**Kick-off memo: elbow patient simulator**

Medical schools want students to practise the neurological examination of the arm before they touch patients. We will build a robotic right forearm and hand on a bench stand, with a powered elbow, that plays the patient for three tests: muscle strength, muscle tone and tendon reflexes. Expect two a year.

**What it must do**
- Have a woman's proportions: 360 to 450 mm from elbow axis to fingertip.
- Bend from straight to at least 125 degrees, at 250 degrees a second or more for reflex jerks.
- Strength: hold steadily against 75 N pushed 200 mm from the elbow (15 N m), in any posture.
- Tone: resist the student with anything from 0.5 N m or less (limp) to at least 20 N m.
- Reflexes: register hammer taps of up to 40 N on the biceps tendon.
- Record the student's push and twist at the wrist in every direction.
- Let the instructor set the upper arm by hand, from elbow 15 degrees below level to 40 above, and hold it there during every test.
- Go limp when power is cut. The falling hand must not strike the bench.

**What it must fit**
- Steel-topped benches in dry teaching rooms, 15 to 30 °C. Base no larger than 450 x 250 mm; 8 kg at most, so that one person can carry it.
- It stands loose for reflex tests, with 15 N pressed down on the outstretched hand. For the other tests the bench may be drilled for M5 bolts.
- Our control box: 24 V, 200 W, with M12 and M8 round connectors to IEC 61076-2. No lead may fit the wrong socket.

**Who makes it**
We are a prototype workshop with printers, lathes, sheet-metal equipment, milling machines, a welding bay and an electronics bench. Outside suppliers offer casting, moulding, gear cutting, grinding and coating, besides the usual catalogue parts.

---

**What the student's hand asks of the elbow**

1. **Torque.** The push is 75 N x 0.2 m = 15 N m. The forearm's weight adds an estimated 1.6 N m when level, so the drive must hold 16.6 N m. High tone asks for 20 N m, but only as resistance.

2. **Falls.** A limp forearm dropping from upright to straight, with the elbow 20 degrees down, brings 1.6 x (1 + sin 20°) = 2.1 J into its stop.

**Making one joint both strong and limp**

3. **A brake in series with the motor.** A geared motor alone loses. At 100 to 1, its 33 g magnet ring at 15 mm radius feels like 0.033 x 0.015² x 100² = 0.07 kg m², or 0.8 kg held 300 mm from the elbow. A brake in parallel adds drag but never uncouples that rotor. A brake between reducer and elbow would turn with the output and need a moving cable.
   - I let the brake hold the reducer's reaction. The circular spline sits in a pulley that a fixed brake holds by a belt. Brake off, the pulley spins and the arm is limp. Motor still, brake current sets the tone. Brake full on, the motor gives jerks and tremor.
   - A magnetorheological brake holds only with current, so cut power means a limp arm. A spring-applied brake would lock it.

4. **Drive behind the elbow.** On the elbow axis, the motor and reducer stack (45 mm) and the forearm's hub (36 mm) need 81 mm, against 66 mm between the outer plates. Behind it, the drive also gains a 2 to 1 belt and keeps its weight near the column.

**Elbow axis: need against supply**

5. **Motor and reducer.** A frameless 50 x 8 mm motor gives 0.25 N m, and a size 17 strain wave set gives 50 to 1. Then 0.25 x 50 x 2 x 0.75 x 0.95 = 17.8 N m; I rate it at 17. The reducer carries 17 / 2 = 8.5 N m of its rated 11. Speed is 5,000 rpm / 100 = 50 rpm, or 300 degrees a second.

6. **Brake.** It gives 4 N m through 16 and 50 teeth: 4 x 50/16 x 50/51 x 2 = 24.5 N m at the elbow. Directly on the ring it would have to give 12.5 N m.

7. **Belts.** The elbow belt is 5GT, 25 mm wide, on 18 and 36 teeth. On a pitch radius of 28.6 mm it pulls 590 N at 17 N m and 860 N when the brake slips. An idler on a swinging arm tightens it. The 15 mm brake belt is tightened by sliding the brake. Neither belt's pull has been set against its rating yet.

8. **Shaft and bearings.** The hollow 7075 shaft runs in a 40 x 50 x 6 bearing that floats in the near plate and a 25 x 37 x 7 that locates it in the far plate. The far one takes about 0.83 x 860 = 710 N of belt pull, plus pretension still to be set, and an estimated 1.4 kN when a limp fall meets the straight end's stop, or 1.7 kN at the bent end's, against a 2.6 kN static rating.

9. **Frame.** Three milled 7075 plates, 86 mm over the outer two and 89.5 mm over the far one's stiffening panel, keep the brake belt between near and middle plates and the elbow belt between middle and far. The near plate's pockets leave 4 mm. Even a 4 x 60 mm section alone would see only 58,000 / (4 x 60² / 6) = 24 MPa from the tilt load below, so stiffness and bearing alignment set the plates.

**Catching a limp arm**

10. **Stops.** A 42CrMo4 lever on the shaft swings between two urethane pads in a closed housing. The straight end's pad is 18 mm thick and should stop the fall in about 8 degrees; metal follows at 11. The bent end's pad is 8 mm thick, with metal at 5 degrees.

11. **Height.** A 200 mm column puts the tilt axis 244 mm above the bench. At the lowest tilt the resting fingers are 70 mm up, and 6 mm with the pad squeezed to the metal.

**Feeling the student**

12. **Wrist.** A six-axis sensor (200 N, 12 N m) sits between forearm link and wrist core. Shells and hand fasten only to the core, so a push on either passes through the sensor.

13. **Tendon.** A 1 mm steel rope runs from a 300 N strain-gauge beam to the hub. A 50 N tap that sinks it 5.5 mm midway along a 93 mm span pulls it with 50 x 46.5 / (2 x 5.5) = 210 N. A ledge under the rope takes harder blows. The reflex board also carries a tap sensor.

14. **Angle.** When the brake slips, the rotor no longer tells the elbow's angle. An absolute encoder in the forearm therefore rolls a thin belt round a fixed pulley on the elbow axis.

**Tilt and stand**

15. **Tilt.** When the brake slips, the student pushes with 24.5 / 0.2 = 122 N. That gives 122 x 0.42 = 51 N m at the pivot, and the arm's weight about 7 more: 58 N m. Whether a bought profile joint squeezed by one M8 screw holds that must be worked out from its preload and friction. Stop screws in slots limit it to 20 degrees down and 45 up.

16. **Base.** It is 400 x 200 x 5 mm, with the column 237 mm behind its front edge because the arm overhangs that way. Rubber feet serve loose use. Hard spacers under the bolt holes let M5 bolts be drawn up on metal. Two screw clamps, packed with the simulator but not drawn in the model, hold the rear corners to the bench top when the base isn't bolted.

**Leads**

17. Motor, brake and sensor leads run along the frame and down behind the column to five coded sockets: three M12, two M8. When the elbow bends, the encoder cable and tendon pair flex only between a clip on the forearm and one beside the elbow's axis. The force sensor's cable loops freely to the bench.

**Making two a year**

No part repays a tool.
- Milled: 7075 plates and stop housing; 6061 spacers, saddle, forearm link, sensor flange and tendon case. Dowel holes and drive seats are held to a position of 0.015 mm, which keeps the ring's two bearings in line.
- Turned, then milled where needed: shafts, motor housing, ring and elbow pulleys, spline bell, wrist core.
- Laser-cut sheet: base, bench spacers, grease shield, ring flange and clamp ring; the socket bracket is also bent.
- Printed in PA12: hand and shells, whose curves would need many milling set-ups.
- Sawn: both pads from urethane strip, the column from 40 mm profile.
- Bought: motor, reducer, brake, encoders, force sensor, bearings, belts, small pulleys, profile joint, connectors, screw clamps.

**Assembly and service**

1. Build base, column, tilt joint and sockets.
2. Build the motor on the near plate; add ring pulley, brake belt, grease shield and wave generator.
3. Join bell, output shaft and flexspline on the bench, grease them, and screw them on.
4. Add front spacer, elbow shaft with link, middle plate, output pulley, elbow belt and elbow pulley.
5. Close with the far plate carrying the brake; tighten both belts; fit lever, lock nut and stop housing.
6. Set the frame in the saddle; fit encoder, sensor, hand, shells, tendon and board.

Changing either drive belt means opening the frame. I accept that for endless belts.

**Check against the brief**

- Elbow to fingertip: met, 404 mm.
- Range and speed: met, 140 degrees and 300 degrees a second.
- Strength: not shown. 17 N m rated against 16.6 is too thin a margin on assumed efficiencies. These and the motor's heat are to be tested; if it falls short, a longer motor must go in.
- Highest tone: met in short spells, 24.5 N m; the motor then draws 10 A, against 6.8 A steady, and the reducer carries 12.3 N m, against 11 rated. The 20 N m asked takes 8 A and 10 N m; how long the motor bears that is to be worked out.
- Limp drag: to be tested. Bearings and belts should take 0.2 N m, and the brake's idle drag counts 6.1 times, so it must stay under 0.05 N m. Brakes of this kind usually drag more, so I expect that the motor has to follow the arm.
- Taps of 40 N: to be tested; sized for 50 N.
- Wrist forces: met in all six axes, up to 200 N and 12 N m. A push at the fingertips against the highest tone, 61 N x 0.25 m = 15 N m, goes beyond that. If the buyer wants it recorded, the sensor needs a wider range; I have yet to ask.
- Tilt range: met, 20 down and 45 up. Setting takes a spanner on the pivot nut. Holding: to be tested at 58 N m; if it slips, the joint needs toothed lugs.
- Limp without power: the brake lets go, but its remaining drag is to be tested, as above. The motor can't follow then, so a miss is likely until a freer brake is found. Hand clear of the bench: to be tested. The sizes leave 6 mm at the metal stop, but base and tilt joint give a little under the jolt, and a loose base may rock. If it touches, the column must be taller. The pads' energy is untested too: the bent end's should take 1.8 J, against a fall of 1.7, and may have to be thicker.
- Base: met, 400 x 200 mm. Mass: met, 5.8 kg by estimate, or 6.6 kg with two clamps of about 0.4 kg each, to be weighed with the covers below.
- Standing loose: to be tested. I estimate 26 N down on the hand, but only 9 N sideways on a raised one. A light knock could thus tip it off the bench, so the two clamps go on whenever the base isn't bolted. Magnets would fail on many stainless tops. Drawn up to 500 N, the clamp farther from the tipping edge resists 500 x 0.17 = 85 N m, against 5 N m from the weight. The clamps need a bench edge that they can reach under; where there is none, standing loose is missed, because the bolts for the other tests must serve here too. Whether every bench has one is still to be asked.
- Supply: met in steady use, 24 x 6.8 + 12 x 1 = 175 W. A 10 A peak at the full 24 V would take 240 W, more than the box gives, so the driver limits the motor to 180 W, or 192 W with the brake: to be tested.
- Connectors: met. The five sockets on the base differ in size, key or pins. The force sensor's plug is M8 with 8 pins, and such plugs normally share one key, so the encoder's lead has an X-coded M12: an M8 with 8 pins would fit the sensor too.
- Dry rooms at 15 to 30 °C: to be tested, warm for the motor and cold for the pads, which stiffen.

Weak spots: the longest fall onto the bent stop puts about 15 N m on the force sensor, above its 12 N m range but below its safe 55. The belts are open, so students must keep their fingers out of the frame. That isn't enough beside a tendon they tap, so guarding is missed: before release, belts and pulleys must get fixed covers, which the model doesn't have. Their shape has to be worked out round what moves. The ring's flange stands 12 mm proud of the plates, and at the bent end's metal stop the forearm passes it by only about 4 mm. The idler must keep its swing, and the encoder's belt travels with the forearm.

design.py (build123d, millimetres) builds the pieces and their assembly, and ends with product, the parts list, where each made piece names the folder of its shop programs. Its other words: bodies: what moves as one, the first standing still; joins: how the copies of a body hold; joints: a tree, each at 0 in the pose drawn; holds_by: the pair that keeps a setting, or hand, or load; flexible: thin and springy; stops: copies that meet at the end of a range; couples: gears, screws, belts and cables; cables: drawn only; order: each copy with the way it comes from, and how far; show: about six seconds of the product at work; yearly: how many are made in a year; spec: the ratings, loads, sizes and flows of such a product; drives: what moves each axis; tools: tool points with their payload; unit: two parts of one bought reducer or screw; tolerances: datums, sizes and fits that matter, by piece. Part 1 of 4:

FILE: design.py
"""Elbow patient simulator on its bench stand.

The arm's pieces are built in the arm's directions: u (X) from the elbow toward the shoulder, y across, w (Z) up.
A motor drives the elbow through a strain wave reducer and a belt. The reducer's circular spline sits in a pulley
that a variable brake holds, so reducer and brake carry the same torque: with the brake off the arm is limp.
"""
from collections import namedtuple
from functools import cache
from math import acos, atan2, cos, degrees, dist, exp, pi, radians, sin, tau

from build123d import *


# ---------------------------------------------------------------- stand
FOOT_D, FOOT_H, FOOT_INSET = 12, 3, 9
BENCH_SPACER_D, BENCH_SPACER_T = 14, 2.5  # the bench bolts are drawn up on these, and squeeze the feet by a sixth
BASE_FRONT, BASE_REAR, BASE_W, BASE_T, BASE_CLIP = -237, 163, 200, 5, 8
BASE_TOP = FOOT_H + BASE_T
BASE_CORNER_HOLES = [(x, side * 82) for x in (-217, 144) for side in (-1, 1)]  # for M5 bolts into the bench
BASE_SMALL_HOLES = [(x, side * y) for x in (96, 156) for y in (25, 44) for side in (-1, 1)] + [(124, -65), (-87, 0)]
BASE_LARGE_HOLES = [(80, 0), (38, -41)]
COLUMN, COLUMN_H = 40, 200
SLOT_W, SLOT_LIP, SLOT_DEEP = 8.2, 4.5, 12.2  # slot 8 of the 40 series
COLUMN_PORT_D, COLUMN_PORT_DROP = 18, 20
BRACKET_LEG, BRACKET_W, BRACKET_WALL, BRACKET_RIB, BRACKET_BLEND = 41, 29, 9, 2.5, 2.5
BRACKET_FOOT_SCREW, BRACKET_POST_SCREW, BRACKET_BOSS = 21, 31, 11  # from the bracket's corner
COLUMN_TOP = BASE_TOP + COLUMN_H
SOCKET_R, SOCKET_ANGLE = 112, 40  # the panel's outer face, from the column
SOCKET_BRACKET_W, SOCKET_BRACKET_H, SOCKET_BRACKET_FOOT, SOCKET_BRACKET_T, SOCKET_BRACKET_R = 46, 82, 32, 2, 3
SOCKET_SCREWS = [(side * 14, -25) for side in (-1, 1)]
Connector = namedtuple("Connector", "thread reach panel pitch flange flats body length")
M12, M8 = Connector(12, 8.5, 16, 1.5, 20, 19, 19, 55), Connector(8, 6.5, 12, 1, 15, 14, 12.5, 43)  # IEC 61076-2
SOCKET_MOUTH, SOCKET_PLAY = 12, 0.2  # from the panel's inner face; in its hole
# Each lead's connector: size, x and z in the panel, and a coding that no other plug fits
LEADS = {"Power": (M12, -10, 20, "M12 T, 4 pins, 63 V, 12 A"), "Signal": (M12, -10, 44, "M12 A, 8 pins, 30 V, 2 A"), "Brake": (M8, 13, 16, "M8 A, 3 pins, 60 V, 3 A"),
         "Rotor": (M8, 13, 35, "M8 A, 6 pins, 30 V, 1.5 A"), "Encoder": (M12, -10, 68, "M12 X, 8 pins, 48 V, 0.5 A")}  # the force sensor has the M8 with 8 pins
COLUMN_CLIP_Z, COLUMN_CLIP_SIZE = 130, (10, 6)  # a clip's size is its bore and its screw

# ---------------------------------------------------------------- tilt joint
TILT = 20  # the elbow stands this far down
TILT_DOWN, TILT_UP = 20, 45  # from level. At its lowest the fingers stay 70 over the bench, and 6 with the stop pad squeezed to the metal
PIVOT_H = 36  # above the column
PIVOT_Z = COLUMN_TOP + PIVOT_H
PIVOT_U, PIVOT_W = 220, -65.5  # the pivot, seen from the elbow
LUG_T, LOWER_LUGS, UPPER_LUGS = 5.5, (-14.5, 12.5), (-20, 7)
LOWER_FORK_T, UPPER_FORK_T = 10, 6
TILT_PIN_R, TILT_PIN_ANGLES = 15.5, (193, 347)
SADDLE_L, SADDLE_CHEEK, SADDLE_BOTTOM, SADDLE_FLOOR, SADDLE_TOP = 50, 3.5, -38, -33, -18.5
SADDLE_SCREWS = [(PIVOT_U + side * 18, -23) for side in (-1, 1)]
SADDLE_SHIM = 0.5  # at the far cheek, chosen to suit the frame's width
FORK_SCREWS = [(side * 12, -1) for side in (-1, 1)]

# ---------------------------------------------------------------- upper arm frame (y of each face)
NEAR_OUT, NEAR_IN, MID_NEAR, MID_FAR, FAR_IN, FAR_FLOOR, FAR_OUT = -43, -33, 5, 13, 33, 38, 43
PLATE_R, PLATE_END, MID_END = 30, 273, 196  # half the height, which is the elbow boss's radius; the rear ends
PLATE_STEP, PLATE_CHAMFER = 27, 1.5
NEAR_TOP = [(50, 6), (50, 16), (96, PLATE_R)]  # the notch lets the folded forearm in
NEAR_NOTCH_U, NEAR_NOTCH_W = 163, 8
POCKET_DEEP, POCKET_R, POCKET_BLEND = 6, 2.5, 1.5
POCKETS = [[(50.5, -17.5), (81.5, -17.5), (66.5, 9.5)], [(96, -19.5), (120, 21.5), (77.5, 15.5)],
           [(105.5, -22.5), (154.5, -22.5), (130.5, 19.5)], [(166, -20), (189, 17.5), (146, 17.5)],
           [(181.5, -13), (219.5, -13), (202, 20)], [(230.5, -9.5), (250.5, 23), (214, 23)],
           [(240, -13), (262, -13), (251, 5)]]  # centres of the corner radii
SPACER_W = -24.5  # height of the screws and dowels along the bottom
FRONT_SPACER, FRONT_SCREW, FRONT_DOWELS, MID_SCREWS = (24, 74), 28.5, (49, 68), (28.5, 58.5)
FAR_SPACER, FAR_SCREWS, FAR_DOWELS = (97, 194), (101, 150, 188), (138, 174)
SPACER_TOP = -19.5
MID_WEB, MID_BOSS_R, MID_TAB_U, MID_WINDOW = 10, 31, 168, (169, -1)  # the mid plate is thin before its boss and behind this u
FAR_WEB, FAR_BOSS_Y, FAR_RIB_U = 40, 35, 88
FAR_RAIL = [(39, 26.2), (77, 21.5)]  # the lower edge of the rail over the elbow belt
FAR_ISLAND = [(38, -2), (52, -1), (64, 6), (64, 16), (38, 18)]  # stiffens the web between the belt's runs
FAR_PANEL, FAR_PANEL_Y = [(57, -26), (88, -26), (96, -19), (138, -19), (138, 19), (57, 19)], 46.5  # stiffens it outside
ARM_CLIP, SIDE_CLIP, ARM_CLIP_SIZE = (120, MID_FAR + 6, -PLATE_R), (90, FAR_PANEL_Y, 10), (3.2, 3)
LEAD_CLIP, LEAD_CLIP_SIZE = (160, MID_FAR + 10, -PLATE_R), (6.4, 4)
MOTOR_CLIP, MOTOR_CLIP_SIZE = (165, NEAR_IN, -26), (5, 3)

# ---------------------------------------------------------------- elbow
ELBOW_RANGE = 140
JOURNAL, ELBOW_SEAT, ELBOW_BEARING_W, ELBOW_LIP = 40, 50, 6, 48  # bearing 6708
NEAR_BEARING_Y, NEAR_FLOAT = -40, 0.5  # it floats in the near plate
FAR_JOURNAL, FAR_SEAT, FAR_BEARING_Y = 25, 37, FAR_OUT - 7  # bearing 6805 locates the shaft; its inner ring, which turns under the belt's pull, is the tight one
HUB_R, HUB_BORE, HUB_NEAR, HUB_FAR, HUB_RING_T = 27, JOURNAL + 0.06, -32, 4, 2
HUB_SET_Y = -15
PULLEY_NEAR, PULLEY_FAR = MID_FAR + 0.5, FAR_WEB - 0.5
KEY, KEY_DEEP, KEY_RISE = 6, 3.5, 2.8  # DIN 6885
HUB_KEY, PULLEY_KEY = (HUB_SET_Y, 20), (24.5, 20)  # middle and length

# ---------------------------------------------------------------- elbow stops
# A steel lever on the shaft's far end swings between two urethane pads of 90 Shore A in a closed housing. The straight end's pad takes the limp
# forearm's 2.2 J in 7.7 degrees, with 37 N m: that is 11 N m on the force sensor and 1.4 kN on the 6805 (2.6 kN static). It has taken 5.3 J,
# and fills 80% of its pocket, when the lever meets metal. The bent end's pad takes 1.8 J; the longest fall onto it gives 1.7 J.
LEVER_ANGLE, LEVER_R, LEVER_W, LEVER_HUB_R, LEVER_HEX = 2, 46, 8, 16.5, 21
LEVER_Y = (FAR_OUT + 0.5, FAR_OUT + 8.5)
# Each end: the lever's angle, its face that strikes, the radii at which pocket and pad begin, the pad's thickness, degrees from there to the metal
StopEnd = namedtuple("StopEnd", "angle face pocket_r pad_r pad give")
STOP_ENDS = STRAIGHT_END, BENT_END = StopEnd(LEVER_ANGLE, 1, 23, 27, 18, 11), StopEnd(LEVER_ANGLE - ELBOW_RANGE, -1, 31.5, 34, 8, 5)
STOP_HOUSING_R, STOP_ROOM_R, STOP_WALL, STOP_ROOM_Y, STOP_LID_Y, STOP_CHAMFER = 56, 47, 3, LEVER_Y[1] + 0.5, LEVER_Y[1] + 3, 1
PAD_END_R, PAD_ROOM_R, PAD_ROOM_Y = 44, 48, (LEVER_Y[0] - 1.5, LEVER_Y[1] + 1.5)  # the pads bulge into recesses of far plate and lid
STOP_BOSS_D, STOP_BOSS_Y = 34, (57, 60)
STOP_SCREW_R, STOP_SCREW_ANGLES, STOP_DOWEL_ANGLES = 52, (9, -36, -84, -132), (-46, -122)
STOP_CLIP = (10.5, STOP_BOSS_Y[1], 3)
AXIS_CLIP_R, AXIS_CLIP_ANGLE = 9.5, -100  # holds the encoder's cable beside the elbow's axis

# ---------------------------------------------------------------- belts
# The belt's pitch line lies a land over the pulley's rim. A groove is a root radius, two flared flanks and a radius at each tip, for the fillets of the belt's tooth.
Belting = namedtuple("Belting", "pitch land back deep root_r tip_r tooth")
GT5 = Belting(5, 0.57, 1.3, 2.05, 1.55, 0.5, [(1.95, 0), (1.6, 0.15), (1.45, 0.5), (1.1, 1.45), (0.5, 1.9)])
GT2 = Belting(2, 0.25, 0.38, 0.78, 0.58, 0.12, [(0.55, 0), (0.45, 0.45), (0.2, 0.7)])
GROOVE_FLARE = 6
# The elbow belt pulls 590 N at the rated torque and 860 N when the brake slips, on ten teeth of the pinion: 8.5 and 12 N m there.
ELBOW_TEETH, PINION_TEETH, RING_TEETH, BRAKE_TEETH, ENCODER_TEETH = 36, 18, 50, 16, 16
DRIVE_U = 116.5
BRAKE_U = DRIVE_U + 116.85  # suits a belt of 405
# A spanner on the collar's square swings the idler up under the belt's lower run; the idler's screw then clamps it between the plates.
COLLAR_AT, COLLAR_PIVOT_D = (58.5, 2), 10
IDLER_D, IDLER_ARM, IDLER_ARM_W, IDLER_ANGLE = 32, 26, 12, -38.5  # suits a belt of 380
IDLER_SWING = (-46, -32)  # 2.3 of belt each way
BRAKE_SLIDE, ENCODER_SLIDE = 2.5, 0.75  # each way, to tighten their belts; the brake is levered off the mid plate's end
ELBOW_BELT_Y, BRAKE_BELT_Y, ENCODER_BELT_Y = (14, 39), (-26, -11), (-48.5, -44.5)

# ---------------------------------------------------------------- motor and reducer
REDUCTION = 50
HOUSING_FLOOR, HOUSING_FLANGE, HOUSING_D = -31.5, -28.5, 74
HOUSING_PCD, HOUSING_SCREW_ANGLES, LEAD_ANGLE = 66, (128, 208, 356), -25
STATOR_D, STATOR_Y, STACK_L, ROTOR_BORE = 50, -26.5, 8, 26
WINDING_ROOM_R = 24.4  # the end windings keep 1 from aluminium and 2 from steel
AXLE_D, AXLE_HEAD_D, AXLE_HEAD_T, HOUSING_BOSS_Y, ROTOR_BEARING_Y = 6, 9, 2.5, -27.3, (-26.5, -20.5)
MOTOR_PILOT_Y = NEAR_IN - AXLE_HEAD_T - 0.5  # floor of the bored seat for the axle's head
RING_NEAR, RING_FAR, RING_BEARING_Y = -28, -10.5, -27
RING_FLANGE_D, RING_FLANGE_SEAT, RING_FLANGE_T = 84, 73, 1.5
SPLINE_D, SPLINE_NEAR, SPLINE_FAR, SPLINE_PCD, SPLINE_SCREWS = 60, -12.5, -7.5, 54, 8
SHIELD_T, SHIELD_GAP, ROTOR_NECK_R = 0.5, 0.3, 14.5  # the shield keeps the reducer's grease out of the motor
WAVE_PCD, WAVE_SCREWS, WAVE_PILOT = 21, 4, 16
CUP_END, CUP_PCD, CUP_SCREWS, CUP_PILOT = 0, 15, 8, 8  # class 12.9: 8 x 4 kN hold 36 N m, three times the peak
BELL_FACE, BELL_BEARING_Y = -5, 4
WAVE_WASHER_D, WAVE_WASHER_BORE, WAVE_WASHER_T, WAVE_WASHER_H, WAVE_WASHER_WAVES = 49.6, 45.5, 0.5, 1.5, 4  # free, it stands 2.6 high
PINION_BORE, PINION_KEY, PINION_FLANGE_D = 10, 3, 34
OUTPUT_KEY, BRAKE_KEY = (26, 22), (-19, 16)  # middle and length

# ---------------------------------------------------------------- brake
BRAKE_D, BRAKE_FACE, BRAKE_BOSS_D, BRAKE_BOSS_Y = 64, 7, 28, -3
BRAKE_SEAMS = (9.5, 32.5)  # where its two covers meet the can
BRAKE_PCD, BRAKE_SET_Y = 40, -6.8

# ---------------------------------------------------------------- forearm
LINK_END, LINK_NEAR, LINK_FAR, LINK_H, LINK_CHAMFER = -129, -39, 0, 22.5, 5
LINK_NECK_U, LINK_NECK_W = -49, 15
LINK_TOP = [(-52, LINK_NECK_W), (-73, 20.5), (-104, 20.5), (-107, LINK_H), (LINK_END, LINK_H)]
LINK_LUG = (-59, -46, -27.5)
LINK_FLOOR, LINK_ROOM_H = -33, 14.5
LINK_WINDOW, LINK_WINDOW_DEEP = (-118, -60, -27, -11), 14.5
LINK_POCKET, LINK_POCKET_FLOOR = (-42.5, -3.5), -22
ENCODER_U, ENCODER_PCD = -74, 22
FITTING_U, FITTING_D, FITTING_NECK, FITTING_SEAT = -107, 31, 20, -34
ROLLER_U, ROLLER_W, ROLLER_D = -44, 9, 9
ROLLER_BRACKET, ROLLER_BRACKET_SCREWS = (-48.5, -31.5), [(-35.5, side * 11) for side in (-1, 1)]
FLANGE_FACE = -139
FLANGE_OPEN_SCREWS, FLANGE_SUNK_SCREWS = [(-33.5, side * 17) for side in (-1, 1)], [(-6, side * 18.5) for side in (-1, 1)]
SENSOR_D, SENSOR_L, SENSOR_FACE = 67, 25, -167
SENSOR_PCD, TOOL_PCD, SENSOR_LEAD_Y = 28, 44, -11
SENSOR_PLUG_D, SENSOR_PLUG_L = 10, 15  # it passes the holes in flange and link
CASE_NEAR, CASE_FAR, CASE_TOP, CASE_SCREWS = 16, 32.5, 20.5, [(-112, -18.5), (-98, -18.5)]
CASE_FOOT, CASE_FOOT_TOP, CASE_FOOT_Y = (-117, -85), -13, CASE_NEAR + 2
CASE_DOWELS, CASE_DOWEL_L = [(-105, -18.5), (-89, -18.5)], 10  # they take the tendon's moment, 8.6 N m at the most
CASE_POCKET, CASE_POCKET_Y, CASE_ROUND = (-103, -72, -11, 9), CASE_FAR - 2, 1.5
CASE_CLIP, UNDER_CLIP = (-80, CASE_FAR, 13), (-80.5, 24.5, -LINK_H)
LEDGE_END, LEDGE_T = -60, 4  # the tendon's backstop, level with the neck and the hub's far face
BEAM_SHANK_D, BEAM_END = 6, CASE_FAR - 4
BEAM, BEAM_Y, TENDON_SLOPE, TENDON_Y = (-96, 16), 0.5, 7, 4  # the beam stands square to the tendon
STUD_THREAD, STUD_END = (-8, 8), 15  # along the tendon, from the beam's middle
ANCHOR_ANGLE, ANCHOR_Y, EYE_T, EYE_L = 10, 0.8, 0.8, 7  # the tendon's eye on the hub
BOARD_U, BOARD_Y, BOARD_LIFT, BOARD_T = (29, 49), (5, 44), 3, 1.6
BOARD_SCREWS, BOARD_HOLE, BOARD_PLUG_U, PAIR_PLUG_Y = [(35, 9), (46, 40.5)], 2.2, 35.8, 33

# ---------------------------------------------------------------- wrist and hand, which are rolled thumb-side up
ROLL = 15
WRIST = -236
CORE_FLANGE_T, CORE_FLANGE_R, CORE_FLANGE_FLAT = 8, 26.3, 23
CORE_NECK_D, CORE_RIB_R, CORE_RIB_L, CORE_RIB_FLAT, CORE_RIB_H = 14, 20.5, 10, 16, 14
TONGUE_L, TONGUE_T = 22, 8
SHELL_WALL, SHELL_SEAM, SHELL_SCREW_W = 2.5, 3, (9.5, -3.5)
SHELL_SEATS = [(SENSOR_FACE - CORE_FLANGE_T / 2, CORE_FLANGE_FLAT, 29.5), (WRIST + CORE_RIB_L / 2, CORE_RIB_FLAT, 25.5)]  # u, y of the core, y of the head
SHELL_HOLES = [(-181, 18, 2), (-225, 14, 2), (-229, 17, 1.5), (-175, 23.5, 3)]  # u, w, diameter
HAND_SCREW_U, HAND_SCREW_Y, HAND_SCREW_W = -249, 11.5, 9
# Shell rows: u, half width, half height, depth of the furrow along its top.
SHELL = [(SENSOR_FACE - 0.5, 33.5, 30.5, 0), (-178, 33, 29, 0), (-192, 32, 26, 3), (-212, 30.5, 22.5, 3.2), (WRIST + 0.4, 30, 21.5, 1)]
SCALLOP_R, SCALLOP_DEEP = 38, 3.5  # the upper half's rim is cut back from the sensor's plate
# Palm rows: u; y, w and radius of the little finger's edge; the same of the thumb's edge; w of the hollow; w of the back. The thumb's ball and the pads at the fingers' roots each end in a crease.
PALM = [(WRIST, -12, -1, 18, 10, -1, 18, 19, -21), (-248, -14, -1, 17, 13, 0, 20, 19, -21), (-262, -18, -2, 16, 18, 0, 22, 16, -22),
        (-278, -22, -4, 15, 23, -2, 22.5, 8, -25), (-294, -26, -7, 13, 26, -4, 20.5, -2, -28), (-301, -27, -9, 12, 25, -8, 18, -6, -29), (-308, -28, -11, 11, 21, -16, 13, -9, -30),
        (-318, -26, -17, 9.5, 17, -19, 11.5, -8.5, -31), (-327, -20, -20, 8.5, 15, -21, 10, -10.5, -31), (-336, -14, -23, 5, 15, -23, 5.5, -17, -29)]
PALM_ROOM = [(-262, -17, -3, 12, 17, -1, 17, 11, -18), (-278, -22, -5, 11, 21, -3, 17.5, 3, -21), (-294, -25, -8, 8, 22, -8, 14, -7, -24),
             (-308, -22, -16, 5, 18, -19, 6, -14, -26)]
# Finger rows: u, y, w, half width, half height. After them come the length of its rounded tip, the radius of its blend, and the u of its joints' creases.
CREASE_DEEP, CREASE_W = 0.6, 3
THUMB = [(-272, 25, 0, 15, 14), (-292, 34, 0, 14.5, 13.5), (-303, 39, 0.5, 13, 12), (-316, 45, -1, 12, 10.5), (-327, 49, -2, 12.5, 11), (-337, 54, -1, 10, 9)], 12, 3, (-322,)
INDEX = [(-312, 17, -20, 8, 8), (-334, 17, -22, 9, 8), (-346, 17, -25, 8.5, 8), (-357, 17, -26, 8, 7), (-377, 19, -23, 7.5, 7), (-389, 20, -21, 6.5, 6)], 9, 0, (-355, -376)
MIDDLE = [(-312, -1, -21, 8, 8), (-334, -1, -23, 9, 8), (-356, -1, -26, 8.5, 8), (-378, -2, -22, 7.5, 7), (-395, -2, -16, 7, 6)], 9, 0, (-357, -381)
RING_FINGER = [(-308, -16, -19, 8, 8), (-329, -18, -23, 8.5, 8), (-351, -20, -25, 8, 7.5), (-372, -22, -23, 7.5, 7), (-386, -23, -18, 6.5, 6)], 9, 0, (-353, -374)
LITTLE = ([(-290, -26, -8, 10, 10), (-306, -30, -10, 10, 10), (-318, -32, -13, 8.5, 8.5), (-337, -36, -15, 7.5, 7), (-353, -39, -12, 6.5, 6), (-359, -40, -11, 6, 5.5)],
          8, 6, (-321, -338))

# ---------------------------------------------------------------- standard sizes
PITCH = {2: 0.4, 2.5: 0.45, 3: 0.5, 4: 0.7, 5: 0.8, 6: 1, 8: 1.25}
CLEAR = {2: 2.4, 2.5: 2.9, 3: 3.4, 4: 4.5, 5: 5.5, 6: 6.6, 8: 9}
CAP_HEAD = {2: (3.8, 1.5), 2.5: (4.5, 2), 3: (5.5, 2.5), 4: (7, 3), 5: (8.5, 4), 6: (10, 5)}  # ISO 4762: head, key
BUTTON_HEAD = {3: (5.7, 1.65, 2), 4: (7.6, 2.2, 2.5), 6: (10.5, 3.3, 4)}  # ISO 7380: head, height, key
SUNK_KEY, SUNK_HEAD = {5: 3, 8: 5}, 2.24  # ISO 10642
PIN_GRIP, GRIP = 0.02, 0.01  # interference of pressed dowels and of a bearing's tight ring
BELL_GRIP, RING_GRIP = 0.02, 0.04  # of the drive's outer rings in aluminium, which runs 30 K warm; both are also set with retaining compound
SLIP = 0.02  # play of its other ring, so that no press force goes through the balls
TRUE_POSITION = 0.015  # of dowel holes, and of the seats that the dowels hold in line
TRACK_PLAY = 0.2  # each side of a pin in its slot
FAR, NEAR, UP, DOWN, REAR, FRONT = (0, 1, 0), (0, -1, 0), (0, 0, 1), (0, 0, -1), (1, 0, 0), (-1, 0, 0)
ON_FLOOR = (Align.CENTER, Align.CENTER, Align.MIN)
SIDES = (-1, 1)


# ================================================================ features that many pieces share
Bore = namedtuple("Bore", "kind at along d depth through")  # kind: drill, ream, tap, spot (flat floor) or sink


def drilled(at, along, d, depth, through=True):
    return Bore("drill", at, along, d, depth, through)


def reamed(at, along, d, depth, through=True):
    return Bore("ream", at, along, d, depth, through)


def tapped(at, along, d, depth, through=False):
    return Bore("tap", at, along, d, depth, through)


def counterbore(at, along, d, depth):
    return Bore("spot", at, along, d, depth, False)


def countersink(at, along, d):
    return Bore("sink", at, along, d, d / 2, False)


def core_depth(hole):
    """How deep the drill goes under a blind thread or a blind reamed seat."""
    return hole.depth + (0 if hole.through else 2.5 * PITCH[hole.d] if hole.kind == "tap" else 1 if hole.kind == "ream" else 0)


def facing(at, way):
    """A place at a point, with its z along a direction."""
    return Location(Plane(at, z_dir=way))


def cut_holes(holes):
    """Cuts a hole table out of the part being built."""
    for hole in holes:
        with Locations(facing(hole.at, hole.along)):
            if hole.kind == "sink":
                Cone(hole.d / 2, 0, hole.depth, align=ON_FLOOR, mode=Mode.SUBTRACT)
            else:
                Cylinder(hole.d / 2, hole.depth, align=ON_FLOOR, mode=Mode.SUBTRACT)
            if core_depth(hole) > hole.depth:
                core = hole.d - (PITCH[hole.d] if hole.kind == "tap" else 0.2)
                Cylinder(core / 2, core_depth(hole), align=ON_FLOOR, mode=Mode.SUBTRACT)


def threads(holes):
    return [{"male": False, "d": h.d, "pitch": PITCH[h.d], "from": h.at, "to": tuple(Vector(h.at) + Vector(h.along) * h.depth)} for h in holes if h.kind == "tap"]


def polar(r, angle):
    return r * cos(radians(angle)), r * sin(radians(angle))


def off_ray(angle, along, aside):
    """A point so far along a ray from the origin, and so far to its left."""
    return tuple(a + b for a, b in zip(polar(along, angle), polar(aside, angle + 90)))


def bolt_circle(d, count, start=0):
    return [polar(d / 2, start + 360 * k / count) for k in range(count)]


def side(y):
    """The side view's plane at y: its x is u, its y is w."""
    return Plane.XZ.offset(-y)


def broken(corners):
    """The points of an outline. A corner with a third number is chamfered by that much."""
    points = []
    for before, corner, after in zip(corners[-1:] + corners, corners, corners[1:] + corners[:1]):
        if len(corner) == 2:
            points.append(corner)
        else:
            for other in (before, after):
                part = corner[2] / dist(corner[:2], other[:2])
                points.append(tuple(a + (b - a) * part for a, b in zip(corner[:2], other[:2])))
    return points


def outline(corners, plane=Plane.XY):
    """A face with straight sides. On Plane.XY, corners (radius, y) give the half section of a piece turned about Y."""
    return plane * Face(Wire.make_polygon(broken(list(corners))))


def nearest(shape, points):
    """The corners of a sketch that lie nearest to these points."""
    return [shape.vertices().sort_by_distance((*point, 0))[0] for point in points]


def disc(d, y0, y1, at=(0, 0), mode=Mode.ADD):
    """A cylinder along y in the part being built."""
    with Locations(facing((at[0], y0, at[1]), FAR)):
        Cylinder(d / 2, y1 - y0, align=ON_FLOOR, mode=mode)


def block(x, y, z, mode=Mode.ADD):
    """A box between pairs of coordinates in the part being built."""
    with Locations((sum(x) / 2, sum(y) / 2, sum(z) / 2)):
        Box(abs(x[1] - x[0]), abs(y[1] - y[0]), abs(z[1] - z[0]), mode=mode)


def track(r, start, end, pin_d):
    """The arc slot in which a pin on this radius runs free, and meets its ends at these angles."""
    short = degrees((TRACK_PLAY - 0.02) / r)
    with BuildSketch() as slot:
        SlotArc(Edge.make_circle(r, start_angle=start + short, end_angle=end - short), pin_d + 2 * TRACK_PLAY)
    return slot.sketch


def keyseat(shaft_d, key, deep, middle, length):
    """The floor of a round-ended keyseat on the -u side of a shaft."""
    with BuildSketch(Plane.YZ.offset(deep - shaft_d / 2)) as floor:
        with Locations((middle, 0)):
            SlotOverall(length, key)
    return floor.sketch


# ================================================================ belts and pulleys
def pitch_r(teeth, belting=GT5):
    return teeth * belting.pitch / tau


def pulley_teeth(teeth, y, belting=GT5):
    """The toothed outline of a pulley, with a groove on the -u side."""
    tip, r = pitch_r(teeth, belting) - belting.land, belting.root_r
    left, right = ([off_ray(way * GROOVE_FLARE, along, way * r) for along in (0, r)] for way in (1, -1))
    with BuildSketch() as groove:
        with BuildLine():
            ThreePointArc(left[0], (-r, 0), right[0])
            Polyline(*right, *left[::-1])
        make_face()
    with BuildSketch(side(y)) as toothed:
        Circle(tip)
        with PolarLocations(tip - belting.deep + r, teeth):
            add(groove.sketch, mode=Mode.SUBTRACT)
        fillet([corner for corner in toothed.vertices() if Vector(corner).length > tip - 0.01], belting.tip_r)
    return toothed.sketch


class Course:
    """The pitch line of a belt, clockwise round wheels (u, w, radius). A negative radius is a roller on the belt's back."""

    def __init__(self, wheels, belting):
        self.wheels, self.belting = wheels, belting
        pairs = list(zip(wheels, wheels[1:] + wheels[:1]))
        self.leave = [atan2(b[1] - a[1], b[0] - a[0]) + acos((a[2] - b[2]) / dist(a[:2], b[:2])) for a, b in pairs]
        self.meet = self.leave[-1:] + self.leave[:-1]
        self.wrap = [abs(r) * ((m - l if r > 0 else l - m) % tau) for (_, _, r), m, l in zip(wheels, self.meet, self.leave)]
        self.span = [(dist(a[:2], b[:2]) ** 2 - (a[2] - b[2]) ** 2) ** 0.5 for a, b in pairs]
        self.length = sum(self.wrap) + sum(self.span)
        self.teeth = round(self.length / belting.pitch)
        self.step = self.length / self.teeth
        self.first = wheels[0][2] * ((self.meet[0] - pi) % tau)  # a tooth lies on the first wheel's -u side

    def start(self, k):
        return sum(self.wrap[:k]) + sum(self.span[:k])

    def point(self, along, out):
        along %= self.length
        k = max(i for i in range(len(self.wheels)) if self.start(i) <= along)
        (u, w, r), past = self.wheels[k], along - self.start(k)
        angle, run = self.meet[k] - min(past, self.wrap[k]) / r, max(past - self.wrap[k], 0)
        return u + (r + out) * cos(angle) + run * sin(angle), w + (r + out) * sin(angle) - run * cos(angle)

    def meshed(self, k):
        """The place of wheel k, turned so that its grooves take the belt's teeth."""
        u, w, r = self.wheels[k]
        angle = self.meet[k] - (self.first - self.start(k)) % self.step / r
        return Pos(u, 0, w) * Rot(0, -(degrees(angle) % degrees(self.belting.pitch / r)), 0)


def idler_at(angle):
    return tuple(a + b for a, b in zip(COLLAR_AT, polar(IDLER_ARM, angle)))


IDLER = idler_at(IDLER_ANGLE)
ELBOW_COURSE = Course([(0, 0, pitch_r(ELBOW_TEETH)), (DRIVE_U, 0, pitch_r(PINION_TEETH)), (*IDLER, -IDLER_D / 2 - GT5.back)], GT5)
BRAKE_COURSE = Course([(DRIVE_U, 0, pitch_r(RING_TEETH)), (BRAKE_U, 0, pitch_r(BRAKE_TEETH))], GT5)
ENCODER_COURSE = Course([(0, 0, pitch_r(ENCODER_TEETH, GT2)), (ROLLER_U, -ROLLER_W, -ROLLER_D / 2 - GT2.back),
                         (ENCODER_U, 0, pitch_r(ENCODER_TEETH, GT2)), (ROLLER_U, ROLLER_W, -ROLLER_D / 2 - GT2.back)], GT2)


def make_belt(course, y):
    belting = course.belting
    tooth = [(-s, h) for s, h in belting.tooth] + belting.tooth[::-1]
    inside = [course.point(course.first + k * course.step + s, -belting.land - h) for k in range(course.teeth) for s, h in tooth]
    with BuildPart() as belt:
        with BuildSketch(side(y[0])):
            with BuildLine():
                for k, (wrap, span) in enumerate(zip(course.wrap, course.span)):
                    meet, middle, leave, end = (course.point(course.start(k) + s, belting.back) for s in (0, wrap / 2, wrap, wrap + span))
                    ThreePointArc(meet, middle, leave)
                    Line(leave, end)
            make_face()
            Polygon(*inside[::-1], align=None, mode=Mode.SUBTRACT)
        extrude(amount=y[1] - y[0], dir=FAR)
    return belt.part


def pinion_keyway(y0, y1):
    block((-PINION_BORE / 2 - 1.4, 0), (y0, y1), (-PINION_KEY / 2, PINION_KEY / 2), Mode.SUBTRACT)


TAIL_BEARING_Y, TAIL_Y = FAR_PANEL_Y - 5, FAR_PANEL_Y  # bearing 6800, which floats in the far plate


def make_output_pulley():
    hub = BELL_BEARING_Y + 7
    with BuildPart() as pulley:
        extrude(pulley_teeth(PINION_TEETH, PULLEY_NEAR), amount=PULLEY_FAR - PULLEY_NEAR, dir=FAR)
        disc(PINION_FLANGE_D, PULLEY_NEAR - 0.8, PULLEY_NEAR)
        disc(PINION_FLANGE_D, PULLEY_FAR, PULLEY_FAR + 0.8)
        disc(12.8, PULLEY_FAR, TAIL_BEARING_Y)
        disc(23, hub, PULLEY_NEAR)  # the tail screw clamps it between the inner rings of both bearings
        disc(PINION_BORE + SLIP, hub, TAIL_BEARING_Y, mode=Mode.SUBTRACT)
        pinion_keyway(hub, TAIL_BEARING_Y)
    return pulley.part


BRAKE_PULLEY_HOLES = [tapped((0, BRAKE_SET_Y, 9), DOWN, 3, 4)]


def make_brake_pulley():  # it has no flanges, and its tapered end finds its way into the slack belt
    near, far, tip = RING_NEAR - 0.5, BRAKE_BOSS_Y - 1, pitch_r(BRAKE_TEETH)
    with BuildPart() as pulley:
        extrude(pulley_teeth(BRAKE_TEETH, near), amount=RING_FAR - near + 0.5, dir=FAR)
        disc(18, RING_FAR, far)
        revolve(outline([(PINION_BORE / 2 + SLIP / 2, near, 0.4), (tip, near, 2.5), (tip, far), (PINION_BORE / 2 + SLIP / 2, far, 0.4)]), Axis.Y, mode=Mode.INTERSECT)
        pinion_keyway(near, far)
        cut_holes([hole._replace(depth=9, through=True) for hole in BRAKE_PULLEY_HOLES])
    return pulley.part


ENCODER_PULLEY_Y, ENCODER_SET_Y = (-50, -40), -41.8
ENCODER_PULLEY_HOLES = [tapped((0, ENCODER_SET_Y, 6.5), DOWN, 2.5, 4)]


def make_encoder_pulley():
    near, far = ENCODER_PULLEY_Y
    with BuildPart() as pulley:
        extrude(pulley_teeth(ENCODER_TEETH, near, GT2), amount=far - near, dir=FAR)
        revolve(outline([(0, near), (7.2, near, 0.5), (7.2, near + 1.2), (0, near + 1.2)]), Axis.Y)
        disc(14.4, far - 4.2, far - 3.4)
        disc(13, far - 4.2, far)
        disc(5, near, far, mode=Mode.SUBTRACT)
        cut_holes([hole._replace(depth=6.5, through=True) for hole in ENCODER_PULLEY_HOLES])
    return pulley.part


def make_idler_wheel():
    with BuildPart() as wheel:
        revolve(outline([(6.05, PULLEY_NEAR), (IDLER_D / 2, PULLEY_NEAR, 0.4), (IDLER_D / 2, PULLEY_FAR, 0.4), (6.05, PULLEY_FAR)]), Axis.Y)
        disc(15.1, PULLEY_NEAR + 4.95, PULLEY_FAR - 4.95, mode=Mode.SUBTRACT)
    return wheel.part


def make_idler_sleeve():
    with BuildPart() as sleeve:
        disc(12, MID_FAR, FAR_WEB)
        disc(15, PULLEY_NEAR + 5, PULLEY_FAR - 5)
        disc(6.1, MID_FAR, FAR_WEB, mode=Mode.SUBTRACT)
    return sleeve.part


# ================================================================ stand
def quarter_turns():
    return [Rot(0, 0, angle) for angle in (0, 90, 180, 270)]


def base_holes():
    foot_screws = bolt_circle(COLUMN + 2 * BRACKET_FOOT_SCREW, 4)
    socket_screws = [off_ray(SOCKET_ANGLE, SOCKET_R + y, -x) for x, y in SOCKET_SCREWS]
    sizes = ((6, BASE_LARGE_HOLES), (5, foot_screws), (4, BASE_SMALL_HOLES + socket_screws))
    return ([tapped((x, y, BASE_T), DOWN, d, BASE_T, True) for d, places in sizes for x, y in places]
            + [drilled((x, y, BASE_T), DOWN, CLEAR[5], BASE_T) for x, y in BASE_CORNER_HOLES])


def make_base():
    with BuildPart() as base:
        corners = [(BASE_FRONT, -BASE_W / 2), (BASE_REAR, -BASE_W / 2), (BASE_REAR, BASE_W / 2), (BASE_FRONT, BASE_W / 2)]
        extrude(outline([(*corner, BASE_CLIP) for corner in corners]), amount=BASE_T)
        cut_holes(base_holes())
    return base.part


def make_foot():
    with BuildPart() as foot:
        with Locations(facing((0, 0, 0), DOWN)):
            Cone(FOOT_D / 2, FOOT_D * 0.42, FOOT_H, align=ON_FLOOR)
    return foot.part


def make_bench_spacer():
    return make_sleeve(CLEAR[5], BENCH_SPACER_D, BENCH_SPACER_T)


def column_section():
    face, lip, floor = COLUMN / 2, COLUMN / 2 - SLOT_LIP, COLUMN / 2 - SLOT_DEEP
    half_slot = [(face, SLOT_W / 2), (lip, SLOT_W / 2), (lip, 9.5), (lip - 2.5, 9.5), (floor, 4.5)]
    with BuildSketch() as section:
        RectangleRounded(COLUMN, COLUMN, 3)
        with PolarLocations(0, 4):
            Polygon(*half_slot, *[(x, -y) for x, y in half_slot[::-1]], align=None, mode=Mode.SUBTRACT)
        with GridLocations(29.5, 29.5, 2, 2):
            RectangleRounded(6, 6, 1, mode=Mode.SUBTRACT)
        Circle(3.4, mode=Mode.SUBTRACT)  # core for M8
    return section.sketch


def column_holes():
    return [Bore("tap", (0, 0, COLUMN_H), DOWN, 8, 17, True), counterbore((-COLUMN / 2, 0, COLUMN_H - COLUMN_PORT_DROP), REAR, COLUMN_PORT_D, SLOT_LIP + 2)]


def make_column():
    with BuildPart() as column:
        extrude(column_section(), amount=COLUMN_H)
        cut_holes(column_holes())
    return column.part


def make_foot_bracket():
    leg, wall = BRACKET_LEG, BRACKET_WALL
    with BuildPart() as bracket:
        with BuildSketch(side(-BRACKET_W / 2)):
            with BuildLine():
                Polyline((wall - 1, leg + 2), (0, leg + 2), (0, 0), (leg, 0), (leg, wall))
                RadiusArc((leg, wall), (wall - 1, leg + 2), 70)
            make_face()
        extrude(amount=BRACKET_W, dir=FAR)
        fillet(bracket.edges().filter_by(GeomType.CIRCLE), 0.8)
        with BuildPart(mode=Mode.SUBTRACT) as hollow:
            block((wall, 2 * leg), (BRACKET_RIB - BRACKET_W / 2, BRACKET_W / 2 - BRACKET_RIB), (wall, 2 * leg))
            fillet(hollow.edges(), BRACKET_BLEND)
        with Locations((BRACKET_FOOT_SCREW, 0, 0)):
            Cylinder(7, BRACKET_BOSS, align=ON_FLOOR)
        cut_holes([drilled((BRACKET_FOOT_SCREW, 0, 0), UP, CLEAR[5], BRACKET_BOSS), drilled((wall, 0, BRACKET_POST_SCREW), FRONT, CLEAR[6], wall)])
    return bracket.part


def make_slot_nut():
    half = [(3.9, 1.2), (3.9, 0), (6.75, 0), (6.75, -4), (4.35, -6.4)]
    with BuildPart() as nut:
        extrude(outline(half + [(-y, z) for y, z in half[::-1]], Plane.YZ), amount=9, both=True)
        Hole(3)
    return nut.part


def make_socket_bracket():
    t, foot, high = SOCKET_BRACKET_T, SOCKET_BRACKET_FOOT, SOCKET_BRACKET_H
    with BuildPart() as bracket:
        with BuildSketch(Plane.YZ) as section:
            Polygon((-foot, 0), (0, 0), (0, high), (-t, high), (-t, t), (-foot, t), align=None)
            fillet(section.vertices().sort_by_distance((0, 0, 0))[0], 2 * t)
            fillet(section.vertices().sort_by_distance((-t, t, 0))[0], t)
        extrude(amount=SOCKET_BRACKET_W / 2, both=True)
        fillet(bracket.edges().filter_by(Axis.Y).group_by(Axis.Z)[-1] + bracket.edges().filter_by(Axis.Z).group_by(Axis.Y)[0], SOCKET_BRACKET_R)
        cut_holes([drilled((x, 0, z), NEAR, size.panel + SOCKET_PLAY, t) for size, x, z, _ in LEADS.values()])
        cut_holes([drilled((x, y, t), DOWN, CLEAR[4], t) for x, y in SOCKET_SCREWS])
    return bracket.part


@cache
def make_socket(size):
    """A closed feed-through: the arm's plug screws into its mouth, and the control box's cable onto its other end"""
    mouth, floor, insert = -SOCKET_MOUTH, size.reach + 0.5 - SOCKET_MOUTH, 0.35 * size.thread
    with BuildPart() as socket:
        revolve(outline([(0, mouth + 1), (insert, mouth + 1, 0.3), (insert, floor), (size.thread / 2, floor), (size.thread / 2, mouth, 0.3), (size.panel / 2 - 0.5, mouth, 0.3),
                         (size.panel / 2 - 0.5, -2.5), (size.flange / 2, -2.5, 0.4), (size.flange / 2, 0), (size.panel / 2, 0), (size.panel / 2, 8, 0.5),
                         (size.thread / 2, 8), (size.thread / 2, 17, 0.5), (insert, 17), (insert, 9), (0, 9)]), Axis.Y)
        block((-0.6, 0.6), (mouth, floor), (insert - 0.9, insert + 0.1), Mode.SUBTRACT)  # keyway
    return socket.part


@cache
def make_plug(size):
    mouth, tip, cup = -SOCKET_MOUTH, size.reach - SOCKET_MOUTH, 0.35 * size.thread + 0.15
    ring, end = mouth - 0.15 * size.length, tip - size.length
    with BuildPart() as plug:
        revolve(outline([(0, end), (0.35 * size.body, end, 1), (0.35 * size.body, end + 9), (size.body / 2, end + 9, 1), (size.body / 2, ring - 1, 0.5), (0.4 * size.body, ring - 1),
                         (0.4 * size.body, ring), (size.body / 2, ring, 0.5), (size.body / 2, mouth, 0.5), (size.thread / 2, mouth), (size.thread / 2, tip, 0.4), (cup, tip),
                         (cup, mouth), (0, mouth)]), Axis.Y)
        block((-0.45, 0.45), (mouth, tip), (cup - 0.8, cup + 0.1))  # key
    return plug.part


def clip_eye(bore, hole):
    """The y and z of a P-clip's eye."""
    return 1.25 * hole + bore / 2 + 1, bore / 2 + 1


def make_cable_clip(bore, hole):
    """A P-clip: its tab lies on z = 0 round the origin, and its eye runs along x."""
    eye = clip_eye(bore, hole)
    with BuildPart() as clip:
        with BuildSketch(Plane.YZ):
            with Locations(eye):
                Circle(bore / 2 + 1)
            Polygon((-hole, 0), (eye[0], 0), (eye[0], 2), (-hole, 2), align=None)
            with Locations(eye):
                Circle(bore / 2, mode=Mode.SUBTRACT)
        extrude(amount=hole + 1, both=True)
        cut_holes([drilled((0, 0, 2), DOWN, CLEAR[hole], 2)])
    return clip.part


# ================================================================ tilt joint, round its pivot
def make_lower_fork():
    half, top = COLUMN / 2, LOWER_FORK_T - PIVOT_H
    with BuildPart() as fork:
        with BuildSketch(Plane.XY.offset(-PIVOT_H)):
            RectangleRounded(COLUMN, COLUMN + 1, 2)
        extrude(amount=LOWER_FORK_T)
        fillet(fork.faces().sort_by(Axis.Z)[-1].edges(), 1.5)
        for y in LOWER_LUGS:
            disc(COLUMN, y, y + LUG_T)
            block((-half, half), (y, y + LUG_T), (top - 2, 0))
        for way in SIDES:  # tabs in the column's slots
            block((-SLOT_W / 2 + 0.1, SLOT_W / 2 - 0.1), (way * (half - SLOT_LIP), way * (half - 2)), (-PIVOT_H - 3, -PIVOT_H))
        with BuildSketch(side(LOWER_LUGS[0])):  # the stop screws run in these slots
            for angle in TILT_PIN_ANGLES:
                add(track(TILT_PIN_R, angle - TILT_UP, angle + TILT_DOWN, 4))
        extrude(amount=LUG_T, dir=FAR, mode=Mode.SUBTRACT)
        cut_holes([drilled((0, -half, 0), FAR, 8.1, COLUMN), drilled((0, 0, top), DOWN, CLEAR[8], LOWER_FORK_T), countersink((0, 0, top), DOWN, 8 * SUNK_HEAD)])
    return fork.part


FORK_TOP = SADDLE_BOTTOM - PIVOT_W
TILT_PINS = [polar(TILT_PIN_R, angle) for angle in TILT_PIN_ANGLES]
UPPER_FORK_HOLES = ([tapped((u, UPPER_LUGS[0], w), FAR, 4, LUG_T, True) for u, w in TILT_PINS]
                    + [tapped((u, y, FORK_TOP), DOWN, 5, UPPER_FORK_T, True) for u, y in FORK_SCREWS])


def make_upper_fork():
    half = COLUMN / 2
    with BuildPart() as fork:
        block((-half, half), (-half, half), (FORK_TOP - UPPER_FORK_T, FORK_TOP))
        for y in UPPER_LUGS:
            with BuildSketch(side(y)) as lug:
                Polygon((-half, FORK_TOP), (-half, -8), (0, -26), (half, -8), (half, FORK_TOP), align=None)
                fillet(lug.vertices().sort_by(Axis.Y)[:3], 10)
            extrude(amount=LUG_T, dir=FAR)
        cut_holes([drilled((0, -half, 0), FAR, 8.1, COLUMN), *UPPER_FORK_HOLES])
    return fork.part


PIVOT_HEAD_Y = UPPER_LUGS[0] - 5.5


def make_cone_washer():
    head = 4 * SUNK_HEAD
    with BuildPart() as washer:
        revolve(outline([(4.2, UPPER_LUGS[0]), (11.8, UPPER_LUGS[0]), (11.8, PIVOT_HEAD_Y, 1.8), (head, PIVOT_HEAD_Y), (4.2, PIVOT_HEAD_Y + head - 4.2)]), Axis.Y)
    return washer.part


def make_sleeve(bore, d, length):
    """A plain spacer or washer, along z."""
    with BuildPart() as sleeve:
        Cylinder(d / 2, length, align=ON_FLOOR)
        Hole(bore / 2)
    return sleeve.part


SADDLE_INSIDE, SADDLE_LEDGE, SADDLE_LEAD_IN = (NEAR_OUT, FAR_OUT + SADDLE_SHIM), FAR_OUT - 3, 0.8
SADDLE_OUTSIDE = [y + way * SADDLE_CHEEK for way, y in zip(SIDES, SADDLE_INSIDE)]


def saddle_holes():
    floor = [(u, y, SADDLE_FLOOR) for u, y in FORK_SCREWS]
    return ([drilled((u - PIVOT_U, y, w), (0, -way, 0), CLEAR[4], SADDLE_CHEEK) for u, w in SADDLE_SCREWS for way, y in zip(SIDES, SADDLE_OUTSIDE)]
            + [drilled(at, DOWN, CLEAR[5], SADDLE_FLOOR - SADDLE_BOTTOM) for at in floor] + [countersink(at, DOWN, 5 * SUNK_HEAD) for at in floor])


def make_saddle():
    near, far = ([(outer, SADDLE_BOTTOM), (outer, SADDLE_TOP), (inner, SADDLE_TOP, SADDLE_LEAD_IN), (inner, -PLATE_R), (way * SADDLE_LEDGE, -PLATE_R), (way * SADDLE_LEDGE, SADDLE_FLOOR)]
                 for way, inner, outer in zip(SIDES, SADDLE_INSIDE, SADDLE_OUTSIDE))
    with BuildPart() as saddle:
        extrude(outline(far + near[::-1], Plane.YZ), amount=SADDLE_L / 2, both=True)
        cut_holes(saddle_holes())
    return saddle.part


# ================================================================ upper arm frame, round the elbow axis
def plate_outline(corners, y, inner_r=3.2):
    """The elbow boss and, behind it, a plate through these corners, from the bottom round to the top."""
    with BuildSketch(side(y)) as plate:
        with BuildLine():
            Polyline((0, -PLATE_R), *corners)
            ThreePointArc(corners[-1], (-PLATE_R, 0), (0, -PLATE_R))
        make_face()
        for a, b, c in zip(corners, corners[1:], corners[2:] + [(corners[-1][0] - corners[-1][1], corners[-1][1] + corners[-1][0])]):
            if (b[0] - a[0]) * (c[1] - b[1]) - (b[1] - a[1]) * (c[0] - b[0]) < -1:
                fillet(plate.vertices().sort_by_distance((*b, 0))[0], inner_r)
    return plate.sketch


def near_outline():
    notch = NEAR_TOP[0][1]
    return plate_outline([(PLATE_END, -PLATE_R), (PLATE_END, PLATE_R), *NEAR_TOP[::-1], ((PLATE_R ** 2 - notch ** 2) ** 0.5, notch)], NEAR_OUT)


def near_notch():
    with BuildSketch(side(NEAR_OUT)) as notch:
        with Locations((NEAR_NOTCH_U, PLATE_R + 2)):
            RectangleRounded(NEAR_NOTCH_W, 8, POCKET_R)
    return notch.sketch


HOUSING_SCREWS = [polar(HOUSING_PCD / 2, angle) for angle in HOUSING_SCREW_ANGLES]

def near_plate_holes():
    t = NEAR_IN - NEAR_OUT
    inner = [reamed((u, NEAR_IN, SPACER_W), NEAR, 5, t) for u in FRONT_DOWELS] + [drilled((FRONT_SCREW, NEAR_IN, SPACER_W), NEAR, CLEAR[4], t)]
    inner += [tapped((DRIVE_U + u, NEAR_IN, w), NEAR, 3, 6.5) for u, w in HOUSING_SCREWS]
    inner += [drilled((u, NEAR_IN, w), NEAR, d, t) for u, w, d in ((39, -7, 13), (57, 10, 6), (110, 5, 4))] + [tapped(MOTOR_CLIP, NEAR, 3, 5.5)]
    outer = [tapped((u, NEAR_OUT, w), FAR, 4, t, True) for u, w in SADDLE_SCREWS] + [drilled((u, NEAR_OUT, -26), FAR, 2.5, 4, False) for u in (78, 180, 190)]
    return inner + outer + [drilled((u, NEAR_IN - 4, PLATE_R), DOWN, 2.5, 2.5, False) for u in (203, 245)]


def make_near_plate():
    with BuildPart() as plate:
        extrude(near_outline(), amount=NEAR_IN - NEAR_OUT, dir=FAR)
        chamfer(plate.faces().sort_by(Axis.Y)[0].edges(), PLATE_CHAMFER)
        extrude(near_notch(), amount=NEAR_IN - NEAR_OUT, dir=FAR, mode=Mode.SUBTRACT)
        for corners in POCKETS:
            with BuildSketch(side(NEAR_OUT)):
                Polygon(*corners, align=None)
                offset(amount=POCKET_R)
            extrude(amount=POCKET_DEEP, dir=FAR, mode=Mode.SUBTRACT)
        fillet(plate.edges().filter_by_position(Axis.Y, NEAR_OUT + POCKET_DEEP - 0.1, NEAR_OUT + POCKET_DEEP + 0.1), POCKET_BLEND)
        disc(ELBOW_SEAT + SLIP, NEAR_BEARING_Y - NEAR_FLOAT, NEAR_IN, mode=Mode.SUBTRACT)
        disc(ELBOW_LIP, NEAR_OUT, NEAR_IN, mode=Mode.SUBTRACT)
        disc(AXLE_HEAD_D, MOTOR_PILOT_Y, NEAR_IN, (DRIVE_U, 0), Mode.SUBTRACT)  # centres the motor by its axle's head
        cut_holes(near_plate_holes())
    return plate.part


def mid_plate_holes():
    t = MID_FAR - MID_NEAR
    near = [reamed((u, MID_NEAR, SPACER_W), FAR, d, t) for d, places in ((5, FRONT_DOWELS), (4, FAR_DOWELS)) for u in places]
    near += [drilled((u, MID_NEAR, SPACER_W), FAR, CLEAR[4], t) for u in MID_SCREWS] + [tapped((u, MID_NEAR, SPACER_W), FAR, 4, t, True) for u in FAR_SCREWS]
    near += [drilled((u, MID_WEB, w), FAR, d, MID_FAR - MID_WEB) for u, w, d in ((179, 21, 6), (190, 21, 6), (60, 20.5, 3.4))]
    near += [reamed((COLLAR_AT[0], MID_WEB, COLLAR_AT[1]), FAR, COLLAR_PIVOT_D, MID_FAR - MID_WEB)]
    far = [counterbore((u, MID_FAR, SPACER_W), NEAR, 8, 4.2) for u in MID_SCREWS]
    return near + far + [tapped((*BOARD_SCREWS[0], PLATE_STEP), DOWN, 2, 5.5), drilled((110, (MID_NEAR + MID_FAR) / 2, MID_DIP), DOWN, 2.5, 1.5, False)]


MID_DIP, OVER = 28.5, PLATE_R + 10  # the top over the reducer; clear of every plate's edge
MID_BORE, WAVE_SEAT_Y = 44, BELL_BEARING_Y + ELBOW_BEARING_W + WAVE_WASHER_H  # round the elbow shaft and the output pulley


def idler_slot(y):
    with BuildSketch(side(y)) as slot:
        SlotArc(Pos(*COLLAR_AT) * Edge.make_circle(IDLER_ARM, start_angle=IDLER_SWING[0], end_angle=IDLER_SWING[1]), CLEAR[6])
    return slot.sketch


def mid_reliefs():
    """The near face is cut back to the web, but for the spacers' rail, the reducer's boss and a pillar under the board."""
    with BuildSketch(side(MID_NEAR)) as reliefs:
        Polygon((-OVER, -OVER), (FRONT_SPACER[0], -OVER), (FRONT_SPACER[0], SPACER_TOP), (DRIVE_U, SPACER_TOP), (DRIVE_U, OVER), (-OVER, OVER), align=None)
        Polygon((MID_TAB_U, SPACER_TOP), (MID_END + 10, SPACER_TOP), (MID_END + 10, OVER), (MID_TAB_U, OVER), align=None)
        with Locations(idler_at(IDLER_SWING[0])):
            Circle(IDLER_ARM_W / 2 + 1)
        with Locations((DRIVE_U, 0)):
            Circle(MID_BOSS_R, mode=Mode.SUBTRACT)
        with Locations((BOARD_SCREWS[0][0], PLATE_STEP - 2)):  # takes the board's screw
            RectangleRounded(8, 14, 3, mode=Mode.SUBTRACT)
        fillet(nearest(reliefs, [(DRIVE_U - MID_BOSS_R + 7, SPACER_TOP), (MID_TAB_U, SPACER_TOP)]), 3.2)
    return reliefs.sketch


def make_mid_plate():
    top = [(MID_END, PLATE_R), (170, PLATE_R), (166, MID_DIP), (108, MID_DIP), (104, PLATE_R), (80, PLATE_R), (75, PLATE_STEP), (BOARD_U[0], PLATE_STEP), (BOARD_U[0] - 4, PLATE_R), (0, PLATE_R)]
    with BuildPart() as plate:
        extrude(plate_outline([(MID_END, -PLATE_R), *top], MID_NEAR), amount=MID_FAR - MID_NEAR, dir=FAR)
        extrude(mid_reliefs(), amount=MID_WEB - MID_NEAR, dir=FAR, mode=Mode.SUBTRACT)
        disc(ELBOW_SEAT + SLIP, MID_NEAR, WAVE_SEAT_Y, (DRIVE_U, 0), Mode.SUBTRACT)  # the bell's bearing slides here against its wave washer
        for u in (0, DRIVE_U):
            disc(MID_BORE, MID_NEAR, MID_FAR, (u, 0), Mode.SUBTRACT)
        extrude(idler_slot(MID_WEB), amount=MID_FAR - MID_WEB, dir=FAR, mode=Mode.SUBTRACT)
        with BuildSketch(side(MID_NEAR)):  # lightens
            with Locations(MID_WINDOW):
                RectangleRounded(40, 30, 6)
        extrude(amount=MID_FAR - MID_NEAR, dir=FAR, mode=Mode.SUBTRACT)
        cut_holes(mid_plate_holes())
    return plate.part


BRAKE_SCREWS = bolt_circle(BRAKE_PCD, 4, 45)
STOP_SCREWS, STOP_DOWELS = ([polar(STOP_SCREW_R, angle) for angle in angles] for angles in (STOP_SCREW_ANGLES, STOP_DOWEL_ANGLES))
FAR_SCREW_Y, TAIL_SEAT, FAR_LIP = FAR_OUT - 2.5, 19 + SLIP, FAR_SEAT - 3
FLANGE_ROOM_D, FLANGE_ROOM_Y = PINION_FLANGE_D + 2, FAR_WEB + 1


def far_plate_holes():
    t, floor, boss = FAR_OUT - FAR_IN, FAR_OUT - FAR_FLOOR, FAR_OUT - FAR_BOSS_Y
    inner = [reamed((u, FAR_IN, SPACER_W), FAR, 4, t) for u in FAR_DOWELS] + [drilled((u, FAR_IN, SPACER_W), FAR, CLEAR[4], t) for u in FAR_SCREWS]
    outer = [counterbore((u, FAR_OUT, SPACER_W), NEAR, 8, FAR_OUT - FAR_SCREW_Y) for u in FAR_SCREWS]
    outer += [tapped((u, FAR_OUT, w), NEAR, 4, deep, True) for (u, w), deep in zip(SADDLE_SCREWS, (t, floor))] + [tapped(SIDE_CLIP, NEAR, 3, FAR_PANEL_Y - FAR_WEB, True)]
    outer += [tapped((u, FAR_OUT, w), NEAR, 3, boss, True) for u, w in STOP_SCREWS] + [reamed((u, FAR_OUT, w), NEAR, 4 - PIN_GRIP, boss) for u, w in STOP_DOWELS]
    return inner + outer + [tapped((*BOARD_SCREWS[1], PLATE_R), DOWN, 2, 3.1)] + [drilled((u, FAR_FLOOR, PLATE_STEP), DOWN, 2.5, 4, False) for u in (110, 156)]


def between_ends(lines):
    """The lever's side of two lines, each so far to the left of a ray at an angle."""
    (first, first_aside), (last, last_aside) = lines
    reach = 2 * STOP_HOUSING_R
    return [off_ray(first, 0, first_aside), off_ray(last, 0, last_aside), off_ray(last, reach, last_aside), polar(2 * reach, (first + last) / 2), off_ray(first, reach, first_aside)]


def pad_corners(end, start, stop, wall=0):
    """The room beside the lever's middle line that a pad lies in, between two radii and with a wall behind it; anticlockwise."""
    deep = end.face * (LEVER_W / 2 + end.pad + wall)
    return [off_ray(end.angle, along, aside) for along, aside in ((start, 0), (stop, 0), (stop, deep), (start, deep))][::end.face]


def pad_rooms():
    with BuildSketch() as rooms:
        for end in STOP_ENDS:
            Polygon(*pad_corners(end, end.pocket_r, PAD_ROOM_R), align=None)
        fillet(rooms.vertices(), 2.2)
    return rooms.sketch


def stop_outline():
    hub, reach = LEVER_HUB_R + 0.5 + STOP_WALL, 2 * STOP_HOUSING_R
    straight, bent = (pad_corners(end, end.pocket_r - STOP_WALL, reach, STOP_WALL) for end in STOP_ENDS)
    roots = [polar(hub - 1, angle) for angle in (90, 200)]
    with BuildSketch() as stop:
        Polygon(*straight[2:], *roots, *bent[:2], (reach, -reach), align=None)
        Circle(STOP_HOUSING_R, mode=Mode.INTERSECT)
        Circle(hub)
        fillet(stop.vertices(), 4.2)
    return stop.sketch
